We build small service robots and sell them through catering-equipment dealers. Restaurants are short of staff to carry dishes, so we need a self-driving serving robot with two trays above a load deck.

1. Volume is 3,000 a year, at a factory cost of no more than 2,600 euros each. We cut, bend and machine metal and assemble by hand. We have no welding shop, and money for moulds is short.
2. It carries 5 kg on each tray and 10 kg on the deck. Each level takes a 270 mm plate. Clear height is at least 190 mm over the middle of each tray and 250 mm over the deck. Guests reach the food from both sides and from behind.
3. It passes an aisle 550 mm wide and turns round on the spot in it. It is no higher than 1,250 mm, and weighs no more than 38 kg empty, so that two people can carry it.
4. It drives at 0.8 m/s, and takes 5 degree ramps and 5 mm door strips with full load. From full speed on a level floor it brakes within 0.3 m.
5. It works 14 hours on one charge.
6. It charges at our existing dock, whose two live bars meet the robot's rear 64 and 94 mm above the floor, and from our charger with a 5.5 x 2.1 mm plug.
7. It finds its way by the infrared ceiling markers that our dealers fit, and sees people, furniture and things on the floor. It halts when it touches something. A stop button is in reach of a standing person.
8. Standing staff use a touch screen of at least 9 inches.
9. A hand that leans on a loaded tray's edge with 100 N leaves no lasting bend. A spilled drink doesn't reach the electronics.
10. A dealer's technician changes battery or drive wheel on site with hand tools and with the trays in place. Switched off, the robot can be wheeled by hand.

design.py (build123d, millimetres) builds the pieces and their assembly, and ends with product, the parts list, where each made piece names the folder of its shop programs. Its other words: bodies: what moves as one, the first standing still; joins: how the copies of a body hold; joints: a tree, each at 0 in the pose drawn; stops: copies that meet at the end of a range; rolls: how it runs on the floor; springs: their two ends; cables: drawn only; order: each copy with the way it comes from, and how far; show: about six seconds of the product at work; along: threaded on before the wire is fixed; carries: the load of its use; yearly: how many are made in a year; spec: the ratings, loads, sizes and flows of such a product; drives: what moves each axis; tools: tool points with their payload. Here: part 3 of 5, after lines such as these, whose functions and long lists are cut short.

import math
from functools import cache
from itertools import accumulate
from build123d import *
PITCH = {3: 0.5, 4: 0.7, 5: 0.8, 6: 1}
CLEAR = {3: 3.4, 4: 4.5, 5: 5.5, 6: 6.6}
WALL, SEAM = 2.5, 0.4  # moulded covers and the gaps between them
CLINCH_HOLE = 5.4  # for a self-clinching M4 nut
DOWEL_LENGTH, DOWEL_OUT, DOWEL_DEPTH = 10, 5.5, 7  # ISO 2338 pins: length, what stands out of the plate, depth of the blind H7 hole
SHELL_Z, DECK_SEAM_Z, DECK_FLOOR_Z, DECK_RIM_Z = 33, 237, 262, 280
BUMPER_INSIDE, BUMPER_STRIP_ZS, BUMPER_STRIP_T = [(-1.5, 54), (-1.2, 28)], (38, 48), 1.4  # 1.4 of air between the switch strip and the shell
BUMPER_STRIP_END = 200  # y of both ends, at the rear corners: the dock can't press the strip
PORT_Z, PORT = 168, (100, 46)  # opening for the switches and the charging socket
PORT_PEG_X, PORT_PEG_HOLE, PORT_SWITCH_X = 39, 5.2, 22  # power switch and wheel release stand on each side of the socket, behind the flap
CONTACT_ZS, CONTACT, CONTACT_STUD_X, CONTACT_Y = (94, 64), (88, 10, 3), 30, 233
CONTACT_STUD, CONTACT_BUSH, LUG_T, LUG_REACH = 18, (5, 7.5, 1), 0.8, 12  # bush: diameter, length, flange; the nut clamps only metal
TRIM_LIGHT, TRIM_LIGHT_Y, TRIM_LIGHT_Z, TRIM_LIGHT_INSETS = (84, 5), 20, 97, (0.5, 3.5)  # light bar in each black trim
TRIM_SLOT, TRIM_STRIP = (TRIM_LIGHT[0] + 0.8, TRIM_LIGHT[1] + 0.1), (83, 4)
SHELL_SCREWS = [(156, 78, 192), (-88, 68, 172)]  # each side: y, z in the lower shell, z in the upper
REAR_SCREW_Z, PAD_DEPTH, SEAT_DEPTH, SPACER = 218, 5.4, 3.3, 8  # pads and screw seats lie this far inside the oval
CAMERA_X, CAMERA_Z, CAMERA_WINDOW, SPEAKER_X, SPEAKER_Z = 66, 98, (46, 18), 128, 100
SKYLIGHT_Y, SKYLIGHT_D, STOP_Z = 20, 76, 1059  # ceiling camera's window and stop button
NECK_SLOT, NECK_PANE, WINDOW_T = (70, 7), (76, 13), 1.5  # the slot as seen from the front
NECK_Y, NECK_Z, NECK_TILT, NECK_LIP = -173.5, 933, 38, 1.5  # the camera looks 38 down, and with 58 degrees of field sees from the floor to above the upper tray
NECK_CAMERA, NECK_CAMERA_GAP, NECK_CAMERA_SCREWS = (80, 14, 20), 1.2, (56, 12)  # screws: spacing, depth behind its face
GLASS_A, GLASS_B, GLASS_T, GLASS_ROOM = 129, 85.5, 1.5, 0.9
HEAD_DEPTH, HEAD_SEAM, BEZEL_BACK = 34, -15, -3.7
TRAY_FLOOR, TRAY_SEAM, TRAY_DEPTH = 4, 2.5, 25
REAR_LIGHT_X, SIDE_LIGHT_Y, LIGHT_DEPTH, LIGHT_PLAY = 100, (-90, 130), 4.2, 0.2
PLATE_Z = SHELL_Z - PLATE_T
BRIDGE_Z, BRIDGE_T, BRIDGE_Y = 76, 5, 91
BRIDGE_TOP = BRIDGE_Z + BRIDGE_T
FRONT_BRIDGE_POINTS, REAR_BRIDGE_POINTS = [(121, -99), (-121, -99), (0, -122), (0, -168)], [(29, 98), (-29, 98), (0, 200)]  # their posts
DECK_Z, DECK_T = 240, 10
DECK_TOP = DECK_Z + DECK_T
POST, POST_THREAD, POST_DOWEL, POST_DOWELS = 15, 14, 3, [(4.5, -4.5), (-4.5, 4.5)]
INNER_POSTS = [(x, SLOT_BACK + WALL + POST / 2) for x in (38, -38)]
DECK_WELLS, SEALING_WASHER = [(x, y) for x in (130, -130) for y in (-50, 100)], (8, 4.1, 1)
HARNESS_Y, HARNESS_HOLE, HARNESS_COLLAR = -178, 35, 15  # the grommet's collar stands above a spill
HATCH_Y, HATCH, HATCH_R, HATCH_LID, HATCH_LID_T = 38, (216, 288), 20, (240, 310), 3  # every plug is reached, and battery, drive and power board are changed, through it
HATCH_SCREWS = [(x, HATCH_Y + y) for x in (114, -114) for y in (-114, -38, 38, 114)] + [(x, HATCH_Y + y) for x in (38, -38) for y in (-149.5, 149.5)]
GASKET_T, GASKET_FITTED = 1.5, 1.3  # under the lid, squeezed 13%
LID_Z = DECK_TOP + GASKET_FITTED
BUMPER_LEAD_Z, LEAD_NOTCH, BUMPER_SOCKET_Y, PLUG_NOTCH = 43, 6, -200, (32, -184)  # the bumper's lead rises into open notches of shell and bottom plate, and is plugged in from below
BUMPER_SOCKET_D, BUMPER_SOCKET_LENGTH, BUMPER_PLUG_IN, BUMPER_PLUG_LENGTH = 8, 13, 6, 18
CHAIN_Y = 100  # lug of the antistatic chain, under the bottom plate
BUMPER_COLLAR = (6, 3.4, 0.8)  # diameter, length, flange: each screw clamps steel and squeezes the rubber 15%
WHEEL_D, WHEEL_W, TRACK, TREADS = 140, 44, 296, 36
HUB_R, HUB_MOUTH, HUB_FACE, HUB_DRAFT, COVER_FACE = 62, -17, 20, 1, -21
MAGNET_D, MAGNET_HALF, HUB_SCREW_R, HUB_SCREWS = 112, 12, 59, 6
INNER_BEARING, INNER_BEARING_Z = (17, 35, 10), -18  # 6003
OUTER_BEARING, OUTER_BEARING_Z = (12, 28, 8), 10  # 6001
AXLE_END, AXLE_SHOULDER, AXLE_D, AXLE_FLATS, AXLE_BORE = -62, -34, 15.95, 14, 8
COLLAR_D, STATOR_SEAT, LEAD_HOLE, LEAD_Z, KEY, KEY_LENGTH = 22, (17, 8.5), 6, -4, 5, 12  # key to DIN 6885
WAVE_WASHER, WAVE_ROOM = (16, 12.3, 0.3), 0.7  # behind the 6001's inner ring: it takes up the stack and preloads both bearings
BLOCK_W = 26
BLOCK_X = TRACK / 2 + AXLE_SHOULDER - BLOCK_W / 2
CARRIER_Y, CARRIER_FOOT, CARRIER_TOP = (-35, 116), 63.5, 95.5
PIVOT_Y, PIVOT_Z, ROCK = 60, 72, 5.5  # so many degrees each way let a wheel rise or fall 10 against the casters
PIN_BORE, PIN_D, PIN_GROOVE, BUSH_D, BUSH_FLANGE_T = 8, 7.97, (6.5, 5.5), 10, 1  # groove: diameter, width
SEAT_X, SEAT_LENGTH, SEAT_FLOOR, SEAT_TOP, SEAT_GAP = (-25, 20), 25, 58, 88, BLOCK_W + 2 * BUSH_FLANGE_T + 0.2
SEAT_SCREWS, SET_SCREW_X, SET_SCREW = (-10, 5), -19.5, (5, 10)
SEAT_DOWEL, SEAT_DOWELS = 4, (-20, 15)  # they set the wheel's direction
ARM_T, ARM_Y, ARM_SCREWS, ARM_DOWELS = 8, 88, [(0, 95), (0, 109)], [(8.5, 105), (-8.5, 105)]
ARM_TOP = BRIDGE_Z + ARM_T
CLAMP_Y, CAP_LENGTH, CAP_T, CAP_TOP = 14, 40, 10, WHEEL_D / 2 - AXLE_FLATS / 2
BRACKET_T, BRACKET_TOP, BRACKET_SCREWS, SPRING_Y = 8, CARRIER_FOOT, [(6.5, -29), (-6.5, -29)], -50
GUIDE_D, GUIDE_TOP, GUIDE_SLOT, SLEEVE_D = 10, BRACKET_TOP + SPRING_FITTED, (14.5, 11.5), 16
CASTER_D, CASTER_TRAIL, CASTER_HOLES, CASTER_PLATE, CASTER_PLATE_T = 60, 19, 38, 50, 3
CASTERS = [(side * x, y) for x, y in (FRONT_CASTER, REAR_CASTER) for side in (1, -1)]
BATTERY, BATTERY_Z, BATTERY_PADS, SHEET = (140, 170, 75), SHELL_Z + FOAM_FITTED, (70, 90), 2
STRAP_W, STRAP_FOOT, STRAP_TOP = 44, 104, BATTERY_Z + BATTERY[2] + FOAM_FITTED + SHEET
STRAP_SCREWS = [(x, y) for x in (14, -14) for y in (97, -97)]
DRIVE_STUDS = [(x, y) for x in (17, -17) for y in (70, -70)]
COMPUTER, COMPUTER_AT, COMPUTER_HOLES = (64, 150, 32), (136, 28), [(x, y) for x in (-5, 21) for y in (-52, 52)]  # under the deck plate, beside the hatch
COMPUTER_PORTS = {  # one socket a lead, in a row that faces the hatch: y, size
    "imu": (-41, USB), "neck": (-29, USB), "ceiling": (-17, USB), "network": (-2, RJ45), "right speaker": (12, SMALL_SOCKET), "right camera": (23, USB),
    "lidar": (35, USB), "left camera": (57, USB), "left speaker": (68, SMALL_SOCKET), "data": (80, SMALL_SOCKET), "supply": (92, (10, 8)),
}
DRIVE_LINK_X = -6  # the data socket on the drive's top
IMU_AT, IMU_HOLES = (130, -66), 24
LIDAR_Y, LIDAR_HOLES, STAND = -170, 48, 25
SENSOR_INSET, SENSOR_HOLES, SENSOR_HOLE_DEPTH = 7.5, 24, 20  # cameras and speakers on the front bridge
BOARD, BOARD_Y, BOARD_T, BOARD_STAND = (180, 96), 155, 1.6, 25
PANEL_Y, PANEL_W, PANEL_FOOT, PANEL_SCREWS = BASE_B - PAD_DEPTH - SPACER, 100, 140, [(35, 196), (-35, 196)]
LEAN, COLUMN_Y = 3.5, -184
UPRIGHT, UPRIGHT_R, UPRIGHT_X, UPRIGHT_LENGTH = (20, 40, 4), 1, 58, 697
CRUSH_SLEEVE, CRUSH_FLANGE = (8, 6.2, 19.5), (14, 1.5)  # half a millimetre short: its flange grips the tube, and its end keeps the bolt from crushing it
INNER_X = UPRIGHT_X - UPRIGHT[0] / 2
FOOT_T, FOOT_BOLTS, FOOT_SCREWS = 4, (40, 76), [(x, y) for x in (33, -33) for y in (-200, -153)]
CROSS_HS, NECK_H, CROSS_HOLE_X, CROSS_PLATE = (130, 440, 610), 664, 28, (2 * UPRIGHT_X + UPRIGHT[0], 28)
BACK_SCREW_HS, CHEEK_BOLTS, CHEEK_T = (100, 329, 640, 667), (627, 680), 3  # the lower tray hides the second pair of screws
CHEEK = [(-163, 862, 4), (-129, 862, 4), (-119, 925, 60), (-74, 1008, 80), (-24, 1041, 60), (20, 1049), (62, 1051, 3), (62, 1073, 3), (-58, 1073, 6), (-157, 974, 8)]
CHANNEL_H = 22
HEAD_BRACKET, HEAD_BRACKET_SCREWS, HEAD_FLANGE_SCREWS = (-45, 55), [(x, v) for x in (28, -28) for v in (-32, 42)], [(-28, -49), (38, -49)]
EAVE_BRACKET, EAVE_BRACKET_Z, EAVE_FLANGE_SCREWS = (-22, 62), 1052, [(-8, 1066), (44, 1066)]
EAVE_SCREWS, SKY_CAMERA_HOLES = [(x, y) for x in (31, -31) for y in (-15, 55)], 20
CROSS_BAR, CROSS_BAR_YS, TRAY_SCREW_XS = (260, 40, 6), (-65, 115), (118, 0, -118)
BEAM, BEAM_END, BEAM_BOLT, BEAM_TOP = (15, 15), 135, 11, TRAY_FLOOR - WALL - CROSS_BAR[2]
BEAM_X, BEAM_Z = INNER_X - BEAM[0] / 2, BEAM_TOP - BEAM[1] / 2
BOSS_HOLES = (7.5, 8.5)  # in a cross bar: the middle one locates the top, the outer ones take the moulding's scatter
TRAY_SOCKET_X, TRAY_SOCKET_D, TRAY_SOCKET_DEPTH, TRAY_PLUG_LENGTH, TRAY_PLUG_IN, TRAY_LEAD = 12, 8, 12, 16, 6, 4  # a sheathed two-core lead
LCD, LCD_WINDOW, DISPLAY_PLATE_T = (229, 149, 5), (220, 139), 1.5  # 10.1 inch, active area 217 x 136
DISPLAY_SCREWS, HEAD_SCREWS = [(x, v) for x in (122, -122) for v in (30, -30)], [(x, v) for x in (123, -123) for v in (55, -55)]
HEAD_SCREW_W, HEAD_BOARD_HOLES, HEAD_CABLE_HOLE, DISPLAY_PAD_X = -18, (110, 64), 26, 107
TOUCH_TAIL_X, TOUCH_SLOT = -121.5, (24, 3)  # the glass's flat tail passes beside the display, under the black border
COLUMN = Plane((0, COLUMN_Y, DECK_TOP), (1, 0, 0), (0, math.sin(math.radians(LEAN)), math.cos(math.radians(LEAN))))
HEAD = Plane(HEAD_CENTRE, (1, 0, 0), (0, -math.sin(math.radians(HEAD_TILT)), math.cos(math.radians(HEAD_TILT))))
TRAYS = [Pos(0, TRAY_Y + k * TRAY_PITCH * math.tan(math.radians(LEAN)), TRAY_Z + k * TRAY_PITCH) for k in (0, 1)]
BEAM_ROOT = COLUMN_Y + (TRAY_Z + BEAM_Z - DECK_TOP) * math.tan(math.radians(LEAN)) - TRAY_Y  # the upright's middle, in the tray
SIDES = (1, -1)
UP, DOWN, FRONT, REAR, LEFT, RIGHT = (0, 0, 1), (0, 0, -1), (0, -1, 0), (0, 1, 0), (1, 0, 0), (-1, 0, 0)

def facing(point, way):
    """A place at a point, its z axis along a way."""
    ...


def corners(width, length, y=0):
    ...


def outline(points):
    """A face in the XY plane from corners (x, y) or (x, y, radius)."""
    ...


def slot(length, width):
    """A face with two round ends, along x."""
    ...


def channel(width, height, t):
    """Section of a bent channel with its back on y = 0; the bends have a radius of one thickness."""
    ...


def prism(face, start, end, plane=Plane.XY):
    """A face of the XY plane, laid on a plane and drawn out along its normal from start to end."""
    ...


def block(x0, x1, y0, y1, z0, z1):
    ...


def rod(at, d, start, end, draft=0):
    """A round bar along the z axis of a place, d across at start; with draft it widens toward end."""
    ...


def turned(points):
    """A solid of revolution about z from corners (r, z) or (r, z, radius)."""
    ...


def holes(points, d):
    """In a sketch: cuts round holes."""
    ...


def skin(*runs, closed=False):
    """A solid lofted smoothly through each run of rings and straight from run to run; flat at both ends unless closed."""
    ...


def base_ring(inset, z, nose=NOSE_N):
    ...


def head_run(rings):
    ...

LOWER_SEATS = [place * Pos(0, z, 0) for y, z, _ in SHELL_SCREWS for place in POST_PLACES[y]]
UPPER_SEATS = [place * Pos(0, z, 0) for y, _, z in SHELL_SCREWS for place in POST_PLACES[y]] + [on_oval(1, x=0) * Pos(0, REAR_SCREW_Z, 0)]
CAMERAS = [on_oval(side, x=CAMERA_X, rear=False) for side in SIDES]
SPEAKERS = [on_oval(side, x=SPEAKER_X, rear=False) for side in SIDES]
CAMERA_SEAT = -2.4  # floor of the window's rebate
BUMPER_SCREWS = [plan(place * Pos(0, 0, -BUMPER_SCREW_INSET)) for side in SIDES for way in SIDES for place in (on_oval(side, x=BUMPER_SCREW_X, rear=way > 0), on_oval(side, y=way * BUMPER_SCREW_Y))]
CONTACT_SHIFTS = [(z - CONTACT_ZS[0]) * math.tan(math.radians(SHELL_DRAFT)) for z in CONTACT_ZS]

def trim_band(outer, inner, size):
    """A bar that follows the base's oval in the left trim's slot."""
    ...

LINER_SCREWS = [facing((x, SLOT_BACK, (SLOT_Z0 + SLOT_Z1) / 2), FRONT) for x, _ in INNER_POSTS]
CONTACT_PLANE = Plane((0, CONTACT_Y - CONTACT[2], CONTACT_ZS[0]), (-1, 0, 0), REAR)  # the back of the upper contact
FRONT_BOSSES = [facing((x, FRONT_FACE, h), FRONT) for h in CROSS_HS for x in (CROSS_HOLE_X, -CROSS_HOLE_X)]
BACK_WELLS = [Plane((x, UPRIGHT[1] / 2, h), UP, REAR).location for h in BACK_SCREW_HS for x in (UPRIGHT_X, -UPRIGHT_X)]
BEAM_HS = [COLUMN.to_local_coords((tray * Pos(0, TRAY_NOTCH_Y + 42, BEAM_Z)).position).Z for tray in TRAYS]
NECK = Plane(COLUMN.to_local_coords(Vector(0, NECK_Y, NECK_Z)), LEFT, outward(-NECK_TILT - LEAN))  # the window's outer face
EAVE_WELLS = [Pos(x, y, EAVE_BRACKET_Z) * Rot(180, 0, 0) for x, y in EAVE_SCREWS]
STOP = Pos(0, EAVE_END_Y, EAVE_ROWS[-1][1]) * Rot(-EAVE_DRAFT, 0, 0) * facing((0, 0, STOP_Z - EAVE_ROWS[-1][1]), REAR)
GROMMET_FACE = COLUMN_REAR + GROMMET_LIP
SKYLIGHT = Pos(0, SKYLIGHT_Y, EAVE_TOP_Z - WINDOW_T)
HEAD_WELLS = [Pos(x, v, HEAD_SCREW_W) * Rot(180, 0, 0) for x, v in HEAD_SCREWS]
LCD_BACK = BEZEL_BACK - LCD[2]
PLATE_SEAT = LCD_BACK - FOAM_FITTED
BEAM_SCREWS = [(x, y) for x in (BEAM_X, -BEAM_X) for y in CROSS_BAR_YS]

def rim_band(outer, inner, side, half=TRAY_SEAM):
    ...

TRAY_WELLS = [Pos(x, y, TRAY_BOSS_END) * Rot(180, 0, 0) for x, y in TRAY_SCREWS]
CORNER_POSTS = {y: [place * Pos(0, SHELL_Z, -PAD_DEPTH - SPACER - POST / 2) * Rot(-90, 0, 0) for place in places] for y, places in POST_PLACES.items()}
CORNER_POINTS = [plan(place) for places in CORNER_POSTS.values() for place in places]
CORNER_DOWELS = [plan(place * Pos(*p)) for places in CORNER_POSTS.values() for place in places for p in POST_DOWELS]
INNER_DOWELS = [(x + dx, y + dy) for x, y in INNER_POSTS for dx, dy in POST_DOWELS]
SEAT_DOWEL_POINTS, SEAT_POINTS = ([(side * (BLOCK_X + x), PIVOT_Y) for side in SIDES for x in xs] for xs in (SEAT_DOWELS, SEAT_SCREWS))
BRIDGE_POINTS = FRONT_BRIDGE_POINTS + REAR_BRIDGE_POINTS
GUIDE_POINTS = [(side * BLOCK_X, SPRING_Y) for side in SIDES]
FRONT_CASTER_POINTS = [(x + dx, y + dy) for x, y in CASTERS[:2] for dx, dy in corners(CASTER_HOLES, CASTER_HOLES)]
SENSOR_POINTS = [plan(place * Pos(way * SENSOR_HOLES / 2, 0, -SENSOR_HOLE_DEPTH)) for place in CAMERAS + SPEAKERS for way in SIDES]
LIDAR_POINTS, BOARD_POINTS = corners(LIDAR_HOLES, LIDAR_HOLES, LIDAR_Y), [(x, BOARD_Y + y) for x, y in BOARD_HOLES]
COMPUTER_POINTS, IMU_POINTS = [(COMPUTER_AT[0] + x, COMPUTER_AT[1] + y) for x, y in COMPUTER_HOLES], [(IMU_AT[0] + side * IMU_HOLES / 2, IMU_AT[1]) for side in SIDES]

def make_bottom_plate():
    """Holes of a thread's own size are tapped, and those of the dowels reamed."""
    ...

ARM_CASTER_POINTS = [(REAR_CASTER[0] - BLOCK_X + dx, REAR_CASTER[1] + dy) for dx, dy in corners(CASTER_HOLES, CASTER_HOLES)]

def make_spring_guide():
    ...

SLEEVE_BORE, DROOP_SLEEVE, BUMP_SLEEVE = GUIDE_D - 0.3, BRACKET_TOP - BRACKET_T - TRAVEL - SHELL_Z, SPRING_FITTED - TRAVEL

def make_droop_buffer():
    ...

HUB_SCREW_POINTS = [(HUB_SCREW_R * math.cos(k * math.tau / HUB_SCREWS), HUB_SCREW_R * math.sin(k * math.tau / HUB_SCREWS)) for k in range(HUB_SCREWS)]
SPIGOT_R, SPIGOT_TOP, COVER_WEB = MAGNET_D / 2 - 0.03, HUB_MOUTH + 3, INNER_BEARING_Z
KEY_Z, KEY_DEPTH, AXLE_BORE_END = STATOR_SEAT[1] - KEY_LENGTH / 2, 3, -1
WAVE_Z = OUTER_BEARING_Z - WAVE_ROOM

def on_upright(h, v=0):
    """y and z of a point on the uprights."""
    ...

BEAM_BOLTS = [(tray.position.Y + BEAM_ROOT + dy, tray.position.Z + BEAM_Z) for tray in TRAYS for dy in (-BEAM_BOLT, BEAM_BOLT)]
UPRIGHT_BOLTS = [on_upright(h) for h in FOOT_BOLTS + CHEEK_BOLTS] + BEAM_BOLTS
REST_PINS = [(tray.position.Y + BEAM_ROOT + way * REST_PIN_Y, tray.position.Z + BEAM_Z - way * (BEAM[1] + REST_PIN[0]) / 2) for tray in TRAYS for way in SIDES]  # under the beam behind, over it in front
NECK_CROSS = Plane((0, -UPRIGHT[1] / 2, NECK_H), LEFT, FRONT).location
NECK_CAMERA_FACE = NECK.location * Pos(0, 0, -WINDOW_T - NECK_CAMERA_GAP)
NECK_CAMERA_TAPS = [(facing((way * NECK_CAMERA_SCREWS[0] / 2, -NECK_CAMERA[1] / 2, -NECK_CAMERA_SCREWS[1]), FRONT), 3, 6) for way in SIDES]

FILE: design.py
@cache
def make_neck_bracket():
    """The top cross plate, with a shelf bent back between the cheeks on which the camera lies."""
    t, camera, bend = SHEET, NECK_CROSS.inverse() * NECK_CAMERA_FACE, math.radians(90 - NECK_TILT - LEAN)
    end = (camera * Pos(0, -NECK_CAMERA[1] / 2, -NECK_CAMERA[2])).position
    knee = end.Y - (t - end.Z) / math.tan(bend)
    side = [(0, t), (knee, t, 2 * t), (end.Y, end.Z), (end.Y - t * math.sin(bend), end.Z - t * math.cos(bend)), (knee - t * math.tan(bend / 2), 0, t), (0, 0)]
    with BuildPart() as part:
        with BuildSketch():
            RectangleRounded(CROSS_PLATE[0], CROSS_PLATE[1] - 6, 3)
            holes([(UPRIGHT_X, 0), (-UPRIGHT_X, 0)], CLEAR[4])
        extrude(amount=t)
        add(prism(outline(side), 4 - NECK_CAMERA[0] / 2, NECK_CAMERA[0] / 2 - 4, Plane.YZ))
        add([rod(camera * at, CLEAR[3], 0, t) for at, _, _ in NECK_CAMERA_TAPS], mode=Mode.SUBTRACT)
    return part.part


CHEEK_X = INNER_X - CHEEK_T
CHEEK_SCREWS = [tuple(HEAD.from_local_coords((0, v, w)))[1:] for v, w in HEAD_FLANGE_SCREWS] + EAVE_FLANGE_SCREWS


@cache
def make_cheek():
    """It carries the head and the eave; x and y of the blank are y and z of the robot."""
    with BuildPart() as part:
        with BuildSketch():
            add(outline(CHEEK))
            holes([on_upright(h) for h in CHEEK_BOLTS], CLEAR[6])
            holes(CHEEK_SCREWS, CLEAR[4])
        extrude(amount=CHEEK_T)
    return part.part


def between_cheeks(span, flange_holes, web_holes):
    """A channel with its back on z = 0; flange_holes: (y, z), for clinch nuts; web_holes: (x, y, diameter)."""
    with BuildPart() as part:
        add(prism(channel(2 * CHEEK_X, CHANNEL_H, SHEET), -span[1], -span[0], Plane.XZ))
        add([rod(facing((0, y, z), LEFT), CLINCH_HOLE, -60, 60) for y, z in flange_holes] + [rod(Pos(x, y, 0), d, 0, SHEET) for x, y, d in web_holes], mode=Mode.SUBTRACT)
    return part.part


@cache
def make_head_bracket():
    return between_cheeks((-HEAD_BRACKET[1], -HEAD_BRACKET[0]), [(-v, -HEAD_DEPTH - w) for v, w in HEAD_FLANGE_SCREWS], [(x, -v, CLINCH_HOLE) for x, v in HEAD_BRACKET_SCREWS] + [(0, 0, HEAD_CABLE_HOLE)])


SKY_CAMERA_POINTS = [(0, SKYLIGHT_Y + way * SKY_CAMERA_HOLES / 2) for way in SIDES]


@cache
def make_eave_bracket():
    return between_cheeks(EAVE_BRACKET, [(y, z - EAVE_BRACKET_Z) for y, z in EAVE_FLANGE_SCREWS], [(*p, 3.9) for p in EAVE_SCREWS] + [(*p, CLEAR[3]) for p in SKY_CAMERA_POINTS])


CROSS_BAR_HOLES = [(x, BOSS_HOLES[x != 0], False) for x in TRAY_SCREW_XS] + [(side * BEAM_X, 4, True) for side in SIDES]  # x, diameter, tapped
BEAM_START = BEAM_ROOT - UPRIGHT[1] / 2 + 1
BEAM_TAPS = [(facing((BEAM[0] / 2, BEAM_ROOT + dy, 0), LEFT), 6, BEAM[0]) for dy in (-BEAM_BOLT, BEAM_BOLT)]
BEAM_HOLES = [(Pos(0, y, BEAM[1] / 2), CLEAR[4], BEAM[1]) for y in CROSS_BAR_YS]


@cache
def make_tray_beam():
    with BuildPart() as part:
        add(block(-BEAM[0] / 2, BEAM[0] / 2, BEAM_START, BEAM_END, -BEAM[1] / 2, BEAM[1] / 2))
        add([rod(at, d, 0, -depth) for at, d, depth in BEAM_TAPS + BEAM_HOLES], mode=Mode.SUBTRACT)
    return part.part


@cache
def make_cross_bar():
    """It brings a load at the tray's side back to the beams."""
    with BuildPart() as part:
        with BuildSketch():
            Rectangle(*CROSS_BAR[:2])
            for x, d, _ in CROSS_BAR_HOLES:
                holes([(x, 0)], d)
        extrude(amount=CROSS_BAR[2])
    return part.part

@cache
def make_display_plate():
    with BuildPart() as part:
        with BuildSketch():
            RectangleRounded(2 * DISPLAY_SCREWS[0][0] + 11, 84, 5)
            holes(DISPLAY_SCREWS, 3.3)
            holes(corners(*HEAD_BOARD_HOLES), 4.2)  # for self-clinching M3 standoffs
            with Locations((80, 0)):
                SlotOverall(30, 10, rotation=90, mode=Mode.SUBTRACT)  # the display's flat cable
            with Locations((TOUCH_TAIL_X, 0)):
                SlotOverall(TOUCH_SLOT[0] + 2, TOUCH_SLOT[1] + 1, rotation=90, mode=Mode.SUBTRACT)
        extrude(amount=DISPLAY_PLATE_T)
    return part.part



BUTTON_HEADS = {3: (5.7, 1.65, 2), 4: (7.6, 2.2, 2.5), 5: (9.5, 2.75, 3), 6: (10.5, 3.3, 4)}  # head diameter, height, key
LOCK_NUTS = {3: (5.5, 2.4, 4), 4: (7, 3.2, 5), 6: (10, 5.2, 7)}  # flats, thread, height
TAPPING_HEADS = {2.9: (5.5, 2.4), 3.5: (6.6, 2.9)}


def hexagon(flats, start, end):
    return prism(outline([(flats / math.sqrt(3) * math.cos(k * math.pi / 3), flats / math.sqrt(3) * math.sin(k * math.pi / 3)) for k in range(6)]), start, end)


def shank(d, length):
    return [(d / 2, -length + 0.12 * d), (0.38 * d, -length), (0, -length)]


@cache
def button_screw(d, length):
    head, height, key = BUTTON_HEADS[d]
    return turned([(0, height), (0.21 * head, height), (0.45 * head, 0.4 * height), (head / 2, 0.15 * height), (head / 2, 0), (d / 2, 0), *shank(d, length)]) - hexagon(key, 0.4 * height, height)


@cache
def cap_screw(d, length):
    return turned([(0, d), (d * 5 / 6 - 0.5, d), (d * 5 / 6, d - 0.6), (d * 5 / 6, 0), (d / 2, 0), *shank(d, length)]) - hexagon(d - 1, 0.45 * d, d)


@cache
def set_screw(d, length):
    return turned([(0, 0), (d / 2, 0), *shank(d, length)]) - hexagon(d / 2, -0.47 * d, 0)


@cache
def tapping_screw(d, length):
    head, height = TAPPING_HEADS[d]
    body = turned([(0, height), (0.33 * head, height), (head / 2, 0.58 * height), (head / 2, 0), (d / 2, 0), (d / 2, 0.8 * d - length), (0.1 * d, -length), (0, -length)])
    return body - block(-1.5, 1.5, -0.35, 0.35, 1.2, height) - block(-0.35, 0.35, -1.5, 1.5, 1.2, height)


@cache
def nut(d, flats, height):
    return hexagon(flats, 0, height) - rod(Pos(), d, 0, height)


@cache
def lock_nut(d):
    flats, thread, height = LOCK_NUTS[d]
    return nut(d, flats, thread).fuse(turned([(d / 2, thread), (0.47 * flats, thread), (0.4 * flats, height), (d / 2, height)]))


@cache
def make_clinch_nut():
    return turned([(2, -0.9), (CLINCH_HOLE / 2, -0.9), (CLINCH_HOLE / 2, 0), (3.95, 0), (3.95, 2), (2, 2)])


@cache
def dowel(d, length):
    r, c = d / 2, d / 10
    return turned([(0, 0), (r - c, 0), (r, c), (r, length - c), (r - c, length), (0, length)])


@cache
def flanged_sleeve(outer, inner, length, flange, t):
    """z = 0 is the underside of its flange."""
    return turned([(inner / 2, t), (flange / 2, t), (flange / 2, 0), (outer / 2, 0), (outer / 2, -length), (inner / 2, -length)])


@cache
def make_wave_washer():
    """It is drawn a tenth into the shoulder and into the ring that it presses on."""
    outer, inner, t = WAVE_WASHER
    rise = WAVE_ROOM + 0.2 - t
    crests = [Vector(k * outer / 4, rise * (k % 2) - 0.1) for k in range(-3, 4)]
    low, high = (Edge.make_spline([p + (0, lift) for p in crests], [LEFT] * len(crests)) for lift in (0, t))
    band = Face(Wire([low, Edge.make_line(low @ 1, high @ 1), high, Edge.make_line(high @ 0, low @ 0)]))
    return (prism(band, -outer, outer, Plane.XZ) & Pos(0, 0, -1) * sleeve(outer, inner, 3)).solids()[0]


LUG_MOUTH = (LUG_REACH, 0, 2)


@cache
def make_ring_lug():
    """For an M3 screw; its barrel lies along x."""
    tongue = prism(Pos(LUG_REACH / 2 - 3, 0) * slot(LUG_REACH, 6), 0, LUG_T) - rod(Pos(), 3.2, 0, LUG_T)
    return tongue.fuse(rod(facing(LUG_MOUTH, RIGHT), 3.8, 0, 6.5))


@cache
def make_tray_socket():
    """Its lead and the plug's meet at the contacts, on its floor."""
    r, bore, floor = TRAY_SOCKET_D / 2, TRAY_LEAD / 2 + 0.05, -TRAY_PLUG_IN - 0.5
    return turned([(bore, -TRAY_SOCKET_DEPTH), (r, -TRAY_SOCKET_DEPTH), (r, 0), (r + 1.5, 0), (r + 1.5, 1), (r - 1, 1), (r - 1, floor), (bore, floor)])


@cache
def make_tray_plug():
    r, bore, tip, tail = TRAY_SOCKET_D / 2, TRAY_LEAD / 2 + 0.05, -TRAY_PLUG_IN, TRAY_PLUG_LENGTH
    return turned([(bore, tip), (r - 1.4, tip), (r - 0.98, tip + 0.5), (r - 0.98, 1), (r, 1), (r, tail - 4), (r - 1.5, tail), (bore, tail)])


@cache
def make_bumper_socket():
    """z = 0 is the panel's face; its lead and the plug's meet at the contacts, on its floor."""
    r, floor = BUMPER_SOCKET_D / 2, -BUMPER_PLUG_IN - 0.5
    return turned([(1.55, -BUMPER_SOCKET_LENGTH), (r, -BUMPER_SOCKET_LENGTH), (r, 0), (r + 2, 0), (r + 2, 2), (r - 1, 2), (r - 1, floor), (1.55, floor)])


@cache
def make_bumper_plug():
    r, tip, tail = BUMPER_SOCKET_D / 2, -BUMPER_PLUG_IN, BUMPER_PLUG_LENGTH
    return turned([(1.55, tip), (r - 1.4, tip), (r - 0.98, tip + 0.5), (r - 0.98, 2), (r + 1, 2), (r + 1, tail - 4), (r - 1, tail), (1.55, tail)])


@cache
def spacer(d, flats, length):
    """A hexagon spacer, male below and female above."""
    return hexagon(flats, 0, length).fuse(rod(Pos(), d, 0, -6)) - rod(Pos(), d, length, length - 7)


@cache
def pillar(d, flats, length):
    """A hexagon spacer, female at both ends."""
    return hexagon(flats, 0, length) - rod(Pos(), d, length, length - 7) - rod(Pos(), d, 0, 7)


@cache
def sleeve(outer, inner, length):
    return turned([(inner / 2, 0), (outer / 2, 0), (outer / 2, length), (inner / 2, length)])


@cache
def make_bush():
    r = BUSH_D / 2 + 0.02
    return turned([(PIN_BORE / 2, BUSH_FLANGE_T), (7.5, BUSH_FLANGE_T), (7.5, 0), (r, 0), (r, -6.2), (r - 0.3, -6.5), (PIN_BORE / 2, -6.5)])


@cache
def liner_bush(hole, length):
    r = hole / 2 - 0.02
    return turned([(r - 0.3, 0.5), (r + 0.7, 0.5), (r + 0.7, 0), (r, 0), (r, -length), (r - 0.3, -length)])


@cache
def grommet(hole, plate, collar):
    """A rubber grommet with a lip under the plate and a collar on it."""
    r = hole / 2
    return turned([(r - 1.5, collar), (r + 0.5, collar), (r + 1.5, 0), (r, 0), (r, -plate), (r + 0.8, -plate), (r - 0.5, -plate - 2), (r - 1.5, -plate - 2)])


@cache
def stud(d, length):
    return turned([(0, 0), (d / 2, 0), (d / 2, length - 0.12 * d), (0.38 * d, length), (0, length)])


@cache
def make_stator():
    """Eighteen wound teeth on a keyed carrier."""
    bore, length = STATOR_SEAT
    with BuildPart() as part:
        add(turned([(bore / 2, 0), (13.5, 0), (13.5, 3), (31, 3), (31, -11), (48.5, -11), (48.5, 11), (31, 11), (31, 6), (13.5, 6), (13.5, length), (bore / 2, length)]))
        with PolarLocations(47.5, 18, 10):
            Box(3, 2.5, 30, mode=Mode.SUBTRACT)
        with PolarLocations(39.5, 18):
            Box(12, 10, 27)
        add(block(0, bore / 2 + KEY - KEY_DEPTH + 0.3, -KEY / 2 - 0.02, KEY / 2 + 0.02, 0, length), mode=Mode.SUBTRACT)
    return part.part


@cache
def make_magnet_ring():
    """Twenty magnets in a steel ring."""
    with BuildPart() as part:
        add(turned([(49.1, -MAGNET_HALF), (MAGNET_D / 2 - 0.05, -MAGNET_HALF), (MAGNET_D / 2 - 0.05, MAGNET_HALF), (49.1, MAGNET_HALF)]))
        with PolarLocations(50, 20):
            Box(4, 1.5, 30, mode=Mode.SUBTRACT)
    return part.part


@cache
def make_key():
    return prism(slot(KEY_LENGTH, KEY), 0, KEY, Plane((STATOR_SEAT[0] / 2 - KEY_DEPTH, 0, KEY_Z), (0, 0, 1), LEFT))


@cache
def make_encoder_head():
    return block(-7, 7, -29.5, -23.2, COVER_WEB + 5, 3)


@cache
def make_caster_plate():
    """z = 0 is its top; the spigot carries the swivel's ball races."""
    with BuildPart() as part:
        with BuildSketch():
            RectangleRounded(CASTER_PLATE, CASTER_PLATE, 5)
            holes(corners(CASTER_HOLES, CASTER_HOLES), CLEAR[5])
        extrude(amount=-CASTER_PLATE_T)
        add(turned([(0, -CASTER_PLATE_T), (15, -CASTER_PLATE_T), (15, -5), (5, -5), (5, -10.2), (9, -10.2), (9, -12.5), (0, -12.5)]))
    return part.part


CASTER_AXLE = (0, CASTER_TRAIL, CASTER_D / 2 - BRIDGE_Z)


@cache
def make_caster_fork():
    y, z = CASTER_AXLE[1:]
    leg = outline([(-11, -7), (11, -7), (y + 8, z, 6), (y + 5, z - 8, 5), (y - 7, z - 8, 5), (-11, -19, 8)])
    with BuildPart() as part:
        add(turned([(5.05, -5.05), (17, -5.05, 2), (17, -10.15), (5.05, -10.15)]))
        add([prism(leg, way * 10.6, way * 12.6, Plane.YZ) for way in SIDES])
        add(rod(facing(CASTER_AXLE, LEFT), 6, -13.8, 13.8))
    return part.part


@cache
def make_caster_wheel():
    r = CASTER_D / 2
    return turned([(3.03, -10.5), (8, -10.5), (8, -7), (21, -7), (22, -10), (r, -10, 5), (r, 10, 5), (22, 10), (21, 7), (8, 7), (8, 10.5), (3.03, 10.5)])


def case(width, length, height, taps=(), radius=3):
    """A plain housing on z = 0; taps: (place, thread, depth)."""
    with BuildPart() as part:
        with BuildSketch():
            RectangleRounded(width, length, radius)
        extrude(amount=height)
        if taps:
            add([rod(at, d, 0, -depth) for at, d, depth in taps], mode=Mode.SUBTRACT)
    return part.part


def threads(taps):
    return [{"male": False, "d": d, "pitch": PITCH[d], "from": tuple(at.position), "to": tuple((at * Pos(0, 0, -depth)).position)} for at, d, depth in taps]


DRIVE_H, DRIVE_END, DRIVE_PORT_Y, SOCKET_RIM = 31, 60, 52, 2
COMPUTER_TAPS = [(Pos(x, y, COMPUTER[2]), 4, 10) for x, y in COMPUTER_HOLES]
SENSOR_TAPS = [(facing((way * SENSOR_HOLES / 2, 0, 0), DOWN), 3, 6) for way in SIDES]
SKY_CAMERA_TAPS = [(facing((0, way * SKY_CAMERA_HOLES / 2, 0), DOWN), 3, 6) for way in SIDES]
SENSOR_FACE = SENSOR_INSET - SENSOR_HOLE_DEPTH
SPEAKER_BACK = 5  # behind its screws; it stays clear of the casters' screws


@cache
def make_battery():
    return case(*BATTERY, radius=6)


@cache
def make_servo_drive():
    with BuildPart() as part:
        with BuildSketch():
            RectangleRounded(97, 150, 3)
            holes(DRIVE_STUDS, CLEAR[4])
        extrude(amount=3)
        add(block(-48.5, 48.5, -DRIVE_END, DRIVE_END, 3, DRIVE_H))
        add([block(side * 48.5, side * 51.5, -59, -45, 15, 25) for side in SIDES] + [block(-48, -36, DRIVE_END, DRIVE_END + SOCKET_RIM, 15, 25)])  # keyed sockets: motors, supply
        add(block(DRIVE_LINK_X - 6, DRIVE_LINK_X + 6, DRIVE_PORT_Y - 4, DRIVE_PORT_Y + 4, DRIVE_H, DRIVE_H + SOCKET_RIM))
        with Locations((0, 0, DRIVE_H)), GridLocations(6, 1, 9, 1):
            Box(3, 90, 12, mode=Mode.SUBTRACT)
    return part.part


@cache
def make_computer():
    with BuildPart() as part:
        add(case(*COMPUTER, COMPUTER_TAPS, 1))
        for y, size in COMPUTER_PORTS.values():
            with Locations((-COMPUTER[0] / 2, y - COMPUTER_AT[1], COMPUTER[2] / 2)):
                Box(2 * SOCKET_RIM, *size)
        with GridLocations(7, 1, 7, 1):
            Box(4, 130, 14, mode=Mode.SUBTRACT)
    return part.part


@cache
def make_imu():
    with BuildPart() as part:
        with BuildSketch():
            RectangleRounded(IMU_HOLES + 8, 20, 3)
            holes([(side * IMU_HOLES / 2, 0) for side in SIDES], CLEAR[3])
        extrude(amount=2)
        add(block(-8, 8, -10, 10, 2, 7))
    return part.part


@cache
def make_lidar():
    with BuildPart() as part:
        with BuildSketch():
            RectangleRounded(LIDAR_HOLES + 10, LIDAR_HOLES + 10, 5)
            holes(corners(LIDAR_HOLES, LIDAR_HOLES), CLEAR[3])
        extrude(amount=3)
        add(turned([(0, 3), (28, 3), (28, 26, 2), (25, 26), (25, 56, 4), (0, 56)]))
    return part.part


@cache
def make_depth_camera():
    """It looks toward -y."""
    with BuildPart() as part:
        add(case(48, -2 * SENSOR_FACE, 28, SENSOR_TAPS))
        add([rod(facing((x, SENSOR_FACE, CAMERA_Z - BRIDGE_TOP), FRONT), d, 0, -1.5) for x, d in ((-15, 9), (0, 6), (15, 9))], mode=Mode.SUBTRACT)
    return part.part


@cache
def make_speaker():
    with BuildPart() as part:
        add(case(40, -2 * SENSOR_FACE - 2, 40, SENSOR_TAPS))
        split(bisect_by=Plane.XZ.offset(-SPEAKER_BACK))
        add(facing((0, SENSOR_FACE + 1, SPEAKER_Z - BRIDGE_TOP), FRONT) * turned([(0, 0), (16, 0), (6, -5), (0, -3)]), mode=Mode.SUBTRACT)
    return part.part


@cache
def make_neck_camera():
    """z = 0 is its face."""
    with BuildPart() as part:
        with BuildSketch():
            RectangleRounded(*NECK_CAMERA[:2], 3)
        extrude(amount=-NECK_CAMERA[2])
        add([rod(Pos(x, 0, 0), 6, 0, -1) for x in (-25, 0, 25)] + [rod(at, d, 0, -depth) for at, d, depth in NECK_CAMERA_TAPS], mode=Mode.SUBTRACT)
    return part.part


@cache
def make_ceiling_camera():
    with BuildPart() as part:
        add(case(30, 30, 14, SKY_CAMERA_TAPS))
        add(turned([(0, 14), (8, 14), (8, 25, 3), (0, 25)]))
    return part.part


@cache
def make_stop_switch():
    """Body of the stop button: collar, 16 mm barrel and contact block; z = 0 is the panel's face."""
    return turned([(0, -25), (7.6, -25), (7.6, -10), (8, -10), (8, 0), (9.5, 0), (9.5, 2), (4, 2), (4, -8), (0, -8)])


@cache
def make_stop_knob():
    return turned([(0, -4.5), (3.95, -4.5), (3.95, 5), (12, 5), (12, 12, 3), (0, 13)])


@cache
def make_power_switch():
    with BuildPart() as part:
        add([block(-3.9, 3.9, -2.4, 2.4, -17.1, -11), block(-9.5, 9.5, -6.35, 6.35, -11, 0), block(-10.5, 10.5, -7.5, 7.5, 0, 2)])
        add(prism(outline([(-8.3, 2), (8.3, 2), (8.3, 5.1), (-8.3, 3.1)]), -5, 5, Plane.XZ))
    return part.part


@cache
def make_socket():
    return turned([(0, -13), (3.25, -13), (3.25, -8), (4, -8), (4, 0), (5, 0), (5, 2), (2.8, 2), (2.8, -7), (1, -7), (1, 1), (0, 1)])


@cache
def make_bumper_switch():
    """A membrane strip inside the bumper, round its front and sides to the rear corners."""
    (top_inset, top), (low_inset, low) = BUMPER_INSIDE
    outer, inner = ([base_ring(low_inset + (top_inset - low_inset) * (z - low) / (top - low) + depth, z) for z in BUMPER_STRIP_ZS] for depth in (0.02, BUMPER_STRIP_T))
    return (skin(outer, inner[::-1], closed=True) & block(-200, 200, -240, BUMPER_STRIP_END, 0, 60)).solids()[0]


@cache
def make_led_strip(side):
    return rim_band(LIGHT_DEPTH + 0.02, LIGHT_DEPTH + 1.6, side, 2)


@cache
def make_trim_strip():
    return trim_band(TRIM_LIGHT_INSETS[1] + 0.02, TRIM_LIGHT_INSETS[1] + 1.6, TRIM_STRIP)


@cache
def make_glass():
    return prism(Face(head_run([(GLASS_A, GLASS_B, 0)])[0]), -GLASS_T, 0)


@cache
def make_display():
    return case(*LCD, radius=1)


@cache
def make_head_board():
    with BuildPart() as part:
        with BuildSketch():
            RectangleRounded(HEAD_BOARD_HOLES[0] + 10, HEAD_BOARD_HOLES[1] + 10, 3)
            holes(corners(*HEAD_BOARD_HOLES), 3.2)
        extrude(amount=1.6)
        add([block(-45, -12, -18, 18, 1.6, 7), block(16, 40, 6, 26, 1.6, 4), block(-8, 10, -8, 8, 1.6, 6), block(50, 58, -14, 14, 1.6, 3.6), block(-58, -52, -11, 11, 1.6, 3.6)])
    return part.part


# ======== Where the copies stand


def points(where, z, way=UP):
    return [facing((x, y, z), way) for x, y in where]


def across(where, x):
    """Places at (y, z) on both sides, x from the middle, facing out; with a negative x they face in."""
    return [facing((side * abs(x), y, z), (side if x > 0 else -side, 0, 0)) for side in SIDES for y, z in where]


HERE = [Pos()]
FLIP = Rot(180, 0, 0)
NAMES = {1: "left", -1: "right"}
CASTER_NAMES = ("front left", "front right", "rear left", "rear right")
WHEELS = {side: Plane((side * TRACK / 2, 0, WHEEL_D / 2), UP, (side, 0, 0)).location for side in SIDES}
ON_BRIDGE = Pos(0, BRIDGE_TOP, -SENSOR_HOLE_DEPTH) * Rot(-90, 0, 0)
CONTACTS = [Pos(0, shift, z - CONTACT_ZS[0]) for z, shift in zip(CONTACT_ZS, CONTACT_SHIFTS)]
STUDS = [Pos(x, 0, 0) for x in (CONTACT_STUD_X, -CONTACT_STUD_X)]
BUSH_FLANGE = Plane((0, CONTACT_Y - CONTACT[2] - CONTACT_BUSH[1], CONTACT_ZS[0]), RIGHT, FRONT).location
LUGS = [place * STUDS[0] * BUSH_FLANGE * Pos(0, 0, CONTACT_BUSH[2]) for place in CONTACTS]
TRIM_LIGHTS = [Pos(), Pos(0, 0, 2 * TRIM_LIGHT_Z) * Rot(0, 180, 0)]
CHAIN = Plane((0, CHAIN_Y, PLATE_Z), FRONT, DOWN).location
BOARD_Z = BRIDGE_TOP + BOARD_STAND
BUMPER_SOCKET = facing((0, BUMPER_SOCKET_Y, BRIDGE_Z), DOWN)
PANEL = Plane((0, PANEL_Y, PORT_Z), (1, 0, 0), REAR).location
PLATE_W = PLATE_SEAT - DISPLAY_PLATE_T
HEAD_STAND = 6
HEAD_BOARD_W = PLATE_SEAT - HEAD_STAND
HEAD_PLACE, COLUMN_PLACE = HEAD.location, COLUMN.location
CROSS_PLACES = [COLUMN_PLACE * Plane((0, -UPRIGHT[1] / 2, h), (1, 0, 0), FRONT).location for h in (*CROSS_HS, NECK_H)]

TRAY_SOCKETS = [COLUMN_PLACE * facing((TRAY_SOCKET_X, GROMMET_FACE, h), REAR) for h in BEAM_HS]
BOLT_HEAD_X = INNER_X + UPRIGHT[0] + CRUSH_FLANGE[1]

STATIONS = {  # station: piece, places
    "bottom plate": ("Bottom plate", HERE),
    "seat dowels": ("Dowel 4x10", points(SEAT_DOWEL_POINTS, SHELL_Z + DOWEL_OUT - DOWEL_LENGTH)),
    "post dowels": ("Dowel 3x10", points(CORNER_DOWELS, SHELL_Z + DOWEL_OUT - DOWEL_LENGTH)),
    "guides": ("Spring guide", points(GUIDE_POINTS, SHELL_Z)),
    "guide screws": ("Screw M6x16", points(GUIDE_POINTS, PLATE_Z, DOWN)),
    "droop buffers": ("Droop buffer", points(GUIDE_POINTS, SHELL_Z)),
    "bump buffers": ("Bump buffer", points(GUIDE_POINTS, GUIDE_TOP - BUMP_SLEEVE)),
    "springs": ("Suspension spring", points(GUIDE_POINTS, BRACKET_TOP)),
    "spring washers": ("Spring washer", points(GUIDE_POINTS, GUIDE_TOP)),
    "spring screws": ("Screw M6x16", points(GUIDE_POINTS, GUIDE_TOP + 2)),
    "seat screws": ("Screw M6x16", points(SEAT_POINTS, PLATE_Z, DOWN)),
    "lower pads": ("Foam pad", [Pos(x, y, SHELL_Z) for x, y in corners(*BATTERY_PADS)]),
    "battery": ("Battery", [Pos(0, 0, BATTERY_Z)]),
    "upper pads": ("Foam pad", [Pos(x, y, STRAP_TOP - SHEET) * FLIP for x, y in corners(*BATTERY_PADS)]),
    "strap": ("Battery strap", HERE),
    "strap screws": ("Screw M4x8", points(STRAP_SCREWS, BRIDGE_TOP + SHEET)),
    "drive studs": ("Drive stud", points(DRIVE_STUDS, STRAP_TOP - SHEET)),
    "drive": ("Servo drive", [Pos(0, 0, STRAP_TOP)]),
    "drive nuts": ("Lock nut M4", points(DRIVE_STUDS, STRAP_TOP + 3)),
    "bridge posts": ("Bridge post", points(BRIDGE_POINTS, SHELL_Z)),
    "bridge post screws": ("Screw M6x16", points(BRIDGE_POINTS, PLATE_Z, DOWN)),
    "front bridge": ("Front bridge", HERE),
    "bumper socket": ("Bumper socket", [BUMPER_SOCKET]),
    "bumper socket nut": ("Socket nut", [Pos(0, BUMPER_SOCKET_Y, BRIDGE_TOP)]),
    "bumper plug": ("Bumper plug", [BUMPER_SOCKET]),
    "rear bridge": ("Rear bridge", HERE),
    "front caster screws": ("Screw M5x8", points(FRONT_CASTER_POINTS, BRIDGE_Z - CASTER_PLATE_T, DOWN)),
    "front bridge screws": ("Screw M6x16", points(FRONT_BRIDGE_POINTS, BRIDGE_TOP)),
    "rear bridge screws": ("Screw M6x16", points(REAR_BRIDGE_POINTS, BRIDGE_TOP)),
    "inner dowels": ("Dowel 3x10", points(INNER_DOWELS, BRIDGE_TOP + DOWEL_OUT - DOWEL_LENGTH)),
    "inner posts": ("Inner post", [Pos(x, y, BRIDGE_TOP) for x, y in INNER_POSTS]),
    "inner post screws": ("Screw M6x16", points(INNER_POSTS, BRIDGE_Z, DOWN)),
    "cameras": ("Depth camera", [place * ON_BRIDGE for place in CAMERAS]),
    "speakers": ("Speaker", [place * ON_BRIDGE for place in SPEAKERS]),
    "sensor screws": ("Screw M3x10", points(SENSOR_POINTS, BRIDGE_Z, DOWN)),
    "stands": ("Spacer M3x25", points(BOARD_POINTS, BRIDGE_TOP)),
    "pillars": ("Pillar M3x25", points(LIDAR_POINTS, BRIDGE_TOP)),
    "pillar screws": ("Screw M3x10", points(LIDAR_POINTS, BRIDGE_Z, DOWN)),
    "lidar": ("Lidar", [Pos(0, LIDAR_Y, BRIDGE_TOP + STAND)]),
    "lidar screws": ("Screw M3x8", points(LIDAR_POINTS, BRIDGE_TOP + STAND + 3)),
    "board": ("Power board", [Pos(0, BOARD_Y, BOARD_Z)]),
    "board screws": ("Screw M3x6", points(BOARD_POINTS, BOARD_Z + BOARD_T)),
    "chain screw": ("Screw M3x6", [CHAIN * Pos(0, 0, LUG_T)]),
    "rear posts": ("Rear post", CORNER_POSTS[SHELL_SCREWS[0][0]]),
    "front posts": ("Front post", CORNER_POSTS[SHELL_SCREWS[1][0]]),
    "post screws": ("Screw M6x16", points(CORNER_POINTS, PLATE_Z, DOWN)),
    "post spacers": ("Spacer M4x8", [seat * Pos(0, 0, -PAD_DEPTH - SPACER) for seat in LOWER_SEATS + UPPER_SEATS[:-1]]),
    "panel spacer": ("Spacer M4x8", [UPPER_SEATS[-1] * Pos(0, 0, -PAD_DEPTH - SPACER)]),
    "panel nut": ("Clinch nut", [UPPER_SEATS[-1] * Pos(0, 0, -PAD_DEPTH - SPACER - SHEET) * FLIP]),
    "liner": ("Lidar liner", HERE),
    "liner screws": ("Screw M4x10", LINER_SCREWS),
    "deck plate": ("Deck plate", HERE),
    "harness grommet": ("Harness grommet", [Pos(0, HARNESS_Y, DECK_TOP)]),
    "lid": ("Hatch lid", HERE),
    "lid gasket": ("Hatch gasket", [Pos(0, 0, LID_Z - GASKET_T)]),
    "lid screws": ("Screw M4x12", points(HATCH_SCREWS, LID_Z + HATCH_LID_T)),
    "computer": ("Navigation computer", [Pos(*COMPUTER_AT, DECK_Z - COMPUTER[2])]),
    "computer screws": ("Screw M4x16", points(COMPUTER_POINTS, DECK_TOP)),
    "imu": ("IMU", [Pos(*IMU_AT, DECK_Z) * FLIP]),
    "imu screws": ("Screw M3x8", points(IMU_POINTS, DECK_Z - 2, DOWN)),
    "panel": ("Port panel", HERE),
    "panel screws": ("Screw M4x10", points(PANEL_SCREWS, DECK_Z - SHEET, DOWN)),
    "switch": ("Power switch", [PANEL * Pos(PORT_SWITCH_X, 0)]),
    "release": ("Release switch", [PANEL * Pos(-PORT_SWITCH_X, 0)]),
    "socket": ("Charging socket", [PANEL]),
    "socket nut": ("Socket nut", [PANEL * Pos(0, 0, -SHEET) * FLIP]),
    "deck screws": ("Screw M6x20", points(CORNER_POINTS + INNER_POSTS, DECK_TOP)),
    "lower shell": ("Lower shell", HERE),
    "camera windows": ("Camera window", [place * Pos(0, CAMERA_Z, CAMERA_SEAT) for place in CAMERAS]),
    "contact carriers": ("Contact carrier", CONTACTS),
    "contacts": ("Contact", [place * CONTACT_PLANE.location for place in CONTACTS]),
    "studs": ("Contact stud", [place * CONTACT_PLANE.location * shift * Pos(0, 0, CONTACT[2]) * FLIP for place in CONTACTS for shift in STUDS]),
    "contact bushes": ("Contact bush", [place * shift * BUSH_FLANGE for place in CONTACTS for shift in STUDS]),
    "lugs": ("Ring lug", LUGS),
    "chain lug": ("Ring lug", [CHAIN]),
    "stud nuts": ("Lock nut M3", [lug * Pos(0, 0, LUG_T) for lug in LUGS] + [place * STUDS[1] * BUSH_FLANGE * Pos(0, 0, CONTACT_BUSH[2]) for place in CONTACTS]),
    "left trim": ("Left trim", HERE),
    "right trim": ("Right trim", HERE),
    "trim guides": ("Trim light guide", TRIM_LIGHTS),
    "trim strips": ("Trim LED strip", TRIM_LIGHTS),
    "upper shell": ("Upper shell", HERE),
    "lower shell screws": ("Screw M4x8", [seat * Pos(0, 0, -SEAT_DEPTH) for seat in LOWER_SEATS]),
    "upper shell screws": ("Screw M4x8", [seat * Pos(0, 0, -SEAT_DEPTH) for seat in UPPER_SEATS]),
    "port cover": ("Port cover", HERE),
    "bumper": ("Bumper", HERE),
    "bumper switch": ("Bumper switch", HERE),
    "bumper collars": ("Bumper collar", points(BUMPER_SCREWS, PLATE_Z - BUMPER_COLLAR[1], DOWN)),
    "bumper screws": ("Screw M4x10", points(BUMPER_SCREWS, PLATE_Z - sum(BUMPER_COLLAR[1:]), DOWN)),
    "deck cover": ("Deck cover", HERE),
    "foot seal": ("Foot seal", [Pos(0, 0, DECK_RIM_Z)]),
    "sealing washers": ("Sealing washer", points(DECK_WELLS, DECK_TOP + WALL)),
    "deck cover screws": ("Screw M4x10", points(DECK_WELLS, DECK_TOP + WALL + SEALING_WASHER[2])),
    "deck pad": ("Deck pad", [Pos(0, 0, DECK_FLOOR_Z)]),
    "foot": ("Column foot", HERE),
    "foot screws": ("Screw M6x12", points(FOOT_SCREWS, DECK_TOP + FOOT_T)),
    "uprights": ("Upright", [COLUMN_PLACE * Pos(side * UPRIGHT_X, 0) for side in SIDES]),
    "crush sleeves": ("Crush sleeve", across(UPRIGHT_BOLTS, INNER_X + UPRIGHT[0])),
    "rest pins": ("Dowel 4x28", across(REST_PINS, -INNER_X - UPRIGHT[0])),
    "foot bolts": ("Screw M6x35", across(UPRIGHT_BOLTS[:2], BOLT_HEAD_X)),
    "foot nuts": ("Lock nut M6", across(UPRIGHT_BOLTS[:2], FOOT_T - INNER_X)),
    "cross plates": ("Cross plate", CROSS_PLACES[:-1]),
    "neck bracket": ("Neck bracket", CROSS_PLACES[-1:]),
    "cross screws": ("Screw M4x8", [place * Pos(side * UPRIGHT_X, 0, SHEET) for place in CROSS_PLACES for side in SIDES]),
    "neck camera": ("Neck camera", [COLUMN_PLACE * NECK_CAMERA_FACE]),
    "neck camera screws": ("Screw M3x6", [COLUMN_PLACE * NECK_CAMERA_FACE * at * Pos(0, 0, SHEET) for at, _, _ in NECK_CAMERA_TAPS]),
    "cheeks": ("Cheek", [Plane.YZ.offset(x).location for x in (CHEEK_X, -INNER_X)]),
    "cheek bolts": ("Screw M6x35", across(UPRIGHT_BOLTS[2:4], BOLT_HEAD_X)),
    "cheek nuts": ("Lock nut M6", across(UPRIGHT_BOLTS[2:4], -CHEEK_X)),
    "head bracket": ("Head bracket", [HEAD_PLACE * Pos(0, 0, -HEAD_DEPTH) * FLIP]),
    "eave bracket": ("Eave bracket", [Pos(0, 0, EAVE_BRACKET_Z)]),
    "head bracket nuts": ("Clinch nut", across(CHEEK_SCREWS[:2], SHEET - CHEEK_X) + [HEAD_PLACE * Pos(x, v, -HEAD_DEPTH - SHEET) * FLIP for x, v in HEAD_BRACKET_SCREWS]),

    "eave bracket nuts": ("Clinch nut", across(CHEEK_SCREWS[2:], SHEET - CHEEK_X)),
    "bracket screws": ("Screw M4x8", across(CHEEK_SCREWS, INNER_X)),
    "sky camera": ("Ceiling camera", [Pos(0, SKYLIGHT_Y, EAVE_BRACKET_Z + SHEET)]),
    "sky camera screws": ("Screw M3x6", points(SKY_CAMERA_POINTS, EAVE_BRACKET_Z, DOWN)),
    "beams": ("Tray beam", [tray * Pos(side * BEAM_X, 0, BEAM_Z) for tray in TRAYS for side in SIDES]),
    "beam bolts": ("Screw M6x35", across(BEAM_BOLTS, BOLT_HEAD_X)),
    "column front": ("Column front", [COLUMN_PLACE]),
    "neck window": ("Neck window", [COLUMN_PLACE * NECK.location * Pos(0, 0, -WINDOW_T)]),
    "front screws": ("Tapping screw 3.5x13", [COLUMN_PLACE * place * Pos(0, 0, -SHEET) * FLIP for place in FRONT_BOSSES]),
    "column back": ("Column back", [COLUMN_PLACE]),
    "back screws": ("Screw M4x8", [COLUMN_PLACE * place * Pos(0, 0, WALL) for place in BACK_WELLS]),
    "beam grommets": ("Beam grommet", [COLUMN_PLACE * Pos(0, 0, h) for h in BEAM_HS]),
    "tray sockets": ("Tray socket", TRAY_SOCKETS),
    "tray plugs": ("Tray plug", TRAY_SOCKETS),
    "eave top": ("Eave top", HERE),
    "skylight": ("Ceiling window", [SKYLIGHT]),
    "eave bottom": ("Eave bottom", HERE),
    "stop switch": ("Stop switch", [STOP]),
    "stop knob": ("Stop knob", [STOP]),
    "stop nut": ("Stop nut", [STOP * Pos(0, 0, -WALL) * FLIP]),
    "eave screws": ("Tapping screw 3.5x13", [place * Pos(0, 0, WALL) for place in EAVE_WELLS]),
    "head back": ("Head back", [HEAD_PLACE]),
    "head back screws": ("Screw M4x8", [HEAD_PLACE * Pos(x, v, WALL - HEAD_DEPTH) for x, v in HEAD_BRACKET_SCREWS]),
    "bezel": ("Bezel", [HEAD_PLACE]),
    "glass": ("Cover glass", [HEAD_PLACE]),
    "display": ("Display", [HEAD_PLACE * Pos(0, 0, LCD_BACK)]),
    "display plate": ("Display plate", [HEAD_PLACE * Pos(0, 0, PLATE_W)]),
    "display pads": ("Foam pad", [HEAD_PLACE * Pos(side * DISPLAY_PAD_X, 0, PLATE_SEAT) * Rot(0, 0, 90) for side in SIDES]),
    "standoffs": ("Standoff", [HEAD_PLACE * Pos(x, v, PLATE_SEAT) * FLIP for x, v in corners(*HEAD_BOARD_HOLES)]),
    "display screws": ("Tapping screw 2.9x9.5", [HEAD_PLACE * Pos(x, v, PLATE_W) * FLIP for x, v in DISPLAY_SCREWS]),
    "head board": ("Head board", [HEAD_PLACE * Pos(0, 0, HEAD_BOARD_W) * FLIP]),
    "head board screws": ("Screw M3x6", [HEAD_PLACE * Pos(x, v, HEAD_BOARD_W - 1.6) * FLIP for x, v in corners(*HEAD_BOARD_HOLES)]),
    "head screws": ("Tapping screw 2.9x9.5", [HEAD_PLACE * place * Pos(0, 0, 2) for place in HEAD_WELLS]),
}
for side, hand in NAMES.items():
    wheel, x = WHEELS[side], side * BLOCK_X
    seat = Pos(x, PIVOT_Y) * Rot(0, 0, 90 - 90 * side)
    STATIONS |= {
        f"{hand} axle": ("Axle", [wheel]),
        f"{hand} axle grommet": ("Axle grommet", [wheel * facing((0, 0, AXLE_END), DOWN)]),
        f"{hand} lead grommets": ("Lead grommet", [wheel * facing((0, way * COLLAR_D / 2, LEAD_Z), (0, way, 0)) for way in SIDES]),
        f"{hand} key": ("Key", [wheel]),
        f"{hand} stator": ("Stator", [wheel]),
        f"{hand} encoder head": ("Encoder head", [wheel]),
        f"{hand} 6003 inner": ("Bearing 6003 inner ring", [wheel * Pos(0, 0, INNER_BEARING_Z)]),
        f"{hand} 6003 outer": ("Bearing 6003 outer ring", [wheel * Pos(0, 0, INNER_BEARING_Z)]),
        f"{hand} wave washer": ("Wave washer", [wheel * Pos(0, 0, WAVE_Z)]),
        f"{hand} 6001 inner": ("Bearing 6001 inner ring", [wheel * Pos(0, 0, OUTER_BEARING_Z)]),
        f"{hand} 6001 outer": ("Bearing 6001 outer ring", [wheel * Pos(0, 0, OUTER_BEARING_Z)]),
        f"{hand} hub": ("Hub", [wheel]),
        f"{hand} magnets": ("Magnet ring", [wheel]),
        f"{hand} cover": ("Hub cover", [wheel]),
        f"{hand} encoder ring": ("Encoder ring", [wheel * Pos(0, 0, COVER_WEB)]),
        f"{hand} cover screws": ("Screw M3x10", [wheel * place for place in points(HUB_SCREW_POINTS, COVER_FACE, DOWN)]),
        f"{hand} tyre": ("Tyre", [wheel]),
        f"{hand} seat": ("Pivot seat", [seat]),
        f"{hand} pin": ("Pivot pin", [seat * facing((SEAT_X[0], 0, PIVOT_Z), LEFT)]),
        f"{hand} set screw": ("Set screw M5x10", [seat * Pos(SET_SCREW_X, 0, PIVOT_Z + PIN_GROOVE[0] / 2 + SET_SCREW[1])]),
        f"{hand} carrier": ("Carrier", [Pos(x, 0)]),
        f"{hand} carrier bushes": ("Bush", [Pos(x, 0) * place for place in across([(PIVOT_Y, PIVOT_Z)], BLOCK_W / 2)]),
        f"{hand} arm": ("Caster arm", [Pos(x, 0, BRIDGE_Z + ARM_T / 2) * Rot(0, 90 - 90 * side, 0) * Pos(0, 0, -ARM_T / 2)]),
        f"{hand} arm dowels": ("Dowel 4x10", points([(x + dx, y) for dx, y in ARM_DOWELS], ARM_TOP + DOWEL_OUT - DOWEL_LENGTH)),
        f"{hand} arm screws": ("Screw M6x20", points([(x + dx, y) for dx, y in ARM_SCREWS], CARRIER_TOP)),
        f"{hand} caster screws": ("Screw M5x8", points([(x + side * dx, y) for dx, y in ARM_CASTER_POINTS], BRIDGE_Z - CASTER_PLATE_T, DOWN)),
        f"{hand} bracket": ("Spring bracket", [Pos(x, 0)]),
        f"{hand} bracket screws": ("Cap screw M5x16", points([(x + dx, y) for dx, y in BRACKET_SCREWS], BRACKET_TOP - BRACKET_T, DOWN)),
        f"{hand} cap": ("Axle cap", [Pos(x, 0)]),
        f"{hand} clamp screws": ("Cap screw M6x20", points([(x, CLAMP_Y), (x, -CLAMP_Y)], CAP_TOP - CAP_T, DOWN)),
    }
for name, (x, y) in zip(CASTER_NAMES, CASTERS):
    top = Pos(x, y, BRIDGE_Z)
    STATIONS |= {f"{name} plate": ("Caster plate", [top]), f"{name} fork": ("Caster fork", [top]), f"{name} roller": ("Caster wheel", [top * facing(CASTER_AXLE, LEFT)])}
for level, tray in zip(("lower", "upper"), TRAYS):
    STATIONS |= {
        f"{level} tray bottom": ("Tray bottom", [tray]),
        f"{level} rear guide": ("Rear light guide", [tray]),
        f"{level} side guides": ("Side light guide", [tray, tray * Rot(0, 180, 0)]),
        f"{level} rear strip": ("Rear LED strip", [tray]),
        f"{level} side strips": ("Side LED strip", [tray, tray * Rot(0, 180, 0)]),
        f"{level} tray top": ("Tray top", [tray]),
        f"{level} cross bars": ("Cross bar", [tray * Pos(0, y, BEAM_TOP) for y in CROSS_BAR_YS]),
        f"{level} tray screws": ("Tapping screw 3.5x13", [tray * place * Pos(0, 0, WALL) for place in TRAY_WELLS]),
        f"{level} beam screws": ("Screw M4x20", [tray * place for place in points(BEAM_SCREWS, BEAM_TOP - BEAM[1], DOWN)]),
        f"{level} tray pad": ("Tray pad", [tray * Pos(0, 0, TRAY_FLOOR)]),
    }

PLACES, COPIES = {}, {}
for station, (piece, where) in STATIONS.items():
    before = len(PLACES.setdefault(piece, []))
    PLACES[piece] += where
    COPIES[station] = [f"{piece}-{before + k + 1}" for k in range(len(where))]


def copies(*stations):
    return [name for station in stations for name in COPIES[station]]


def one(station):
    return COPIES[station][0]


if __name__ == "__main__":
    assembly = Compound(children=[
        *[place * make_bottom_plate() for place in PLACES["Bottom plate"]],  # Bottom plate
        *[place * dowel(SEAT_DOWEL, DOWEL_LENGTH) for place in PLACES["Dowel 4x10"]],  # Dowel 4x10
        *[place * dowel(POST_DOWEL, DOWEL_LENGTH) for place in PLACES["Dowel 3x10"]],  # Dowel 3x10
        *[place * make_spring_guide() for place in PLACES["Spring guide"]],  # Spring guide
        *[place * button_screw(6, 16) for place in PLACES["Screw M6x16"]],  # Screw M6x16
        *[place * make_droop_buffer() for place in PLACES["Droop buffer"]],  # Droop buffer
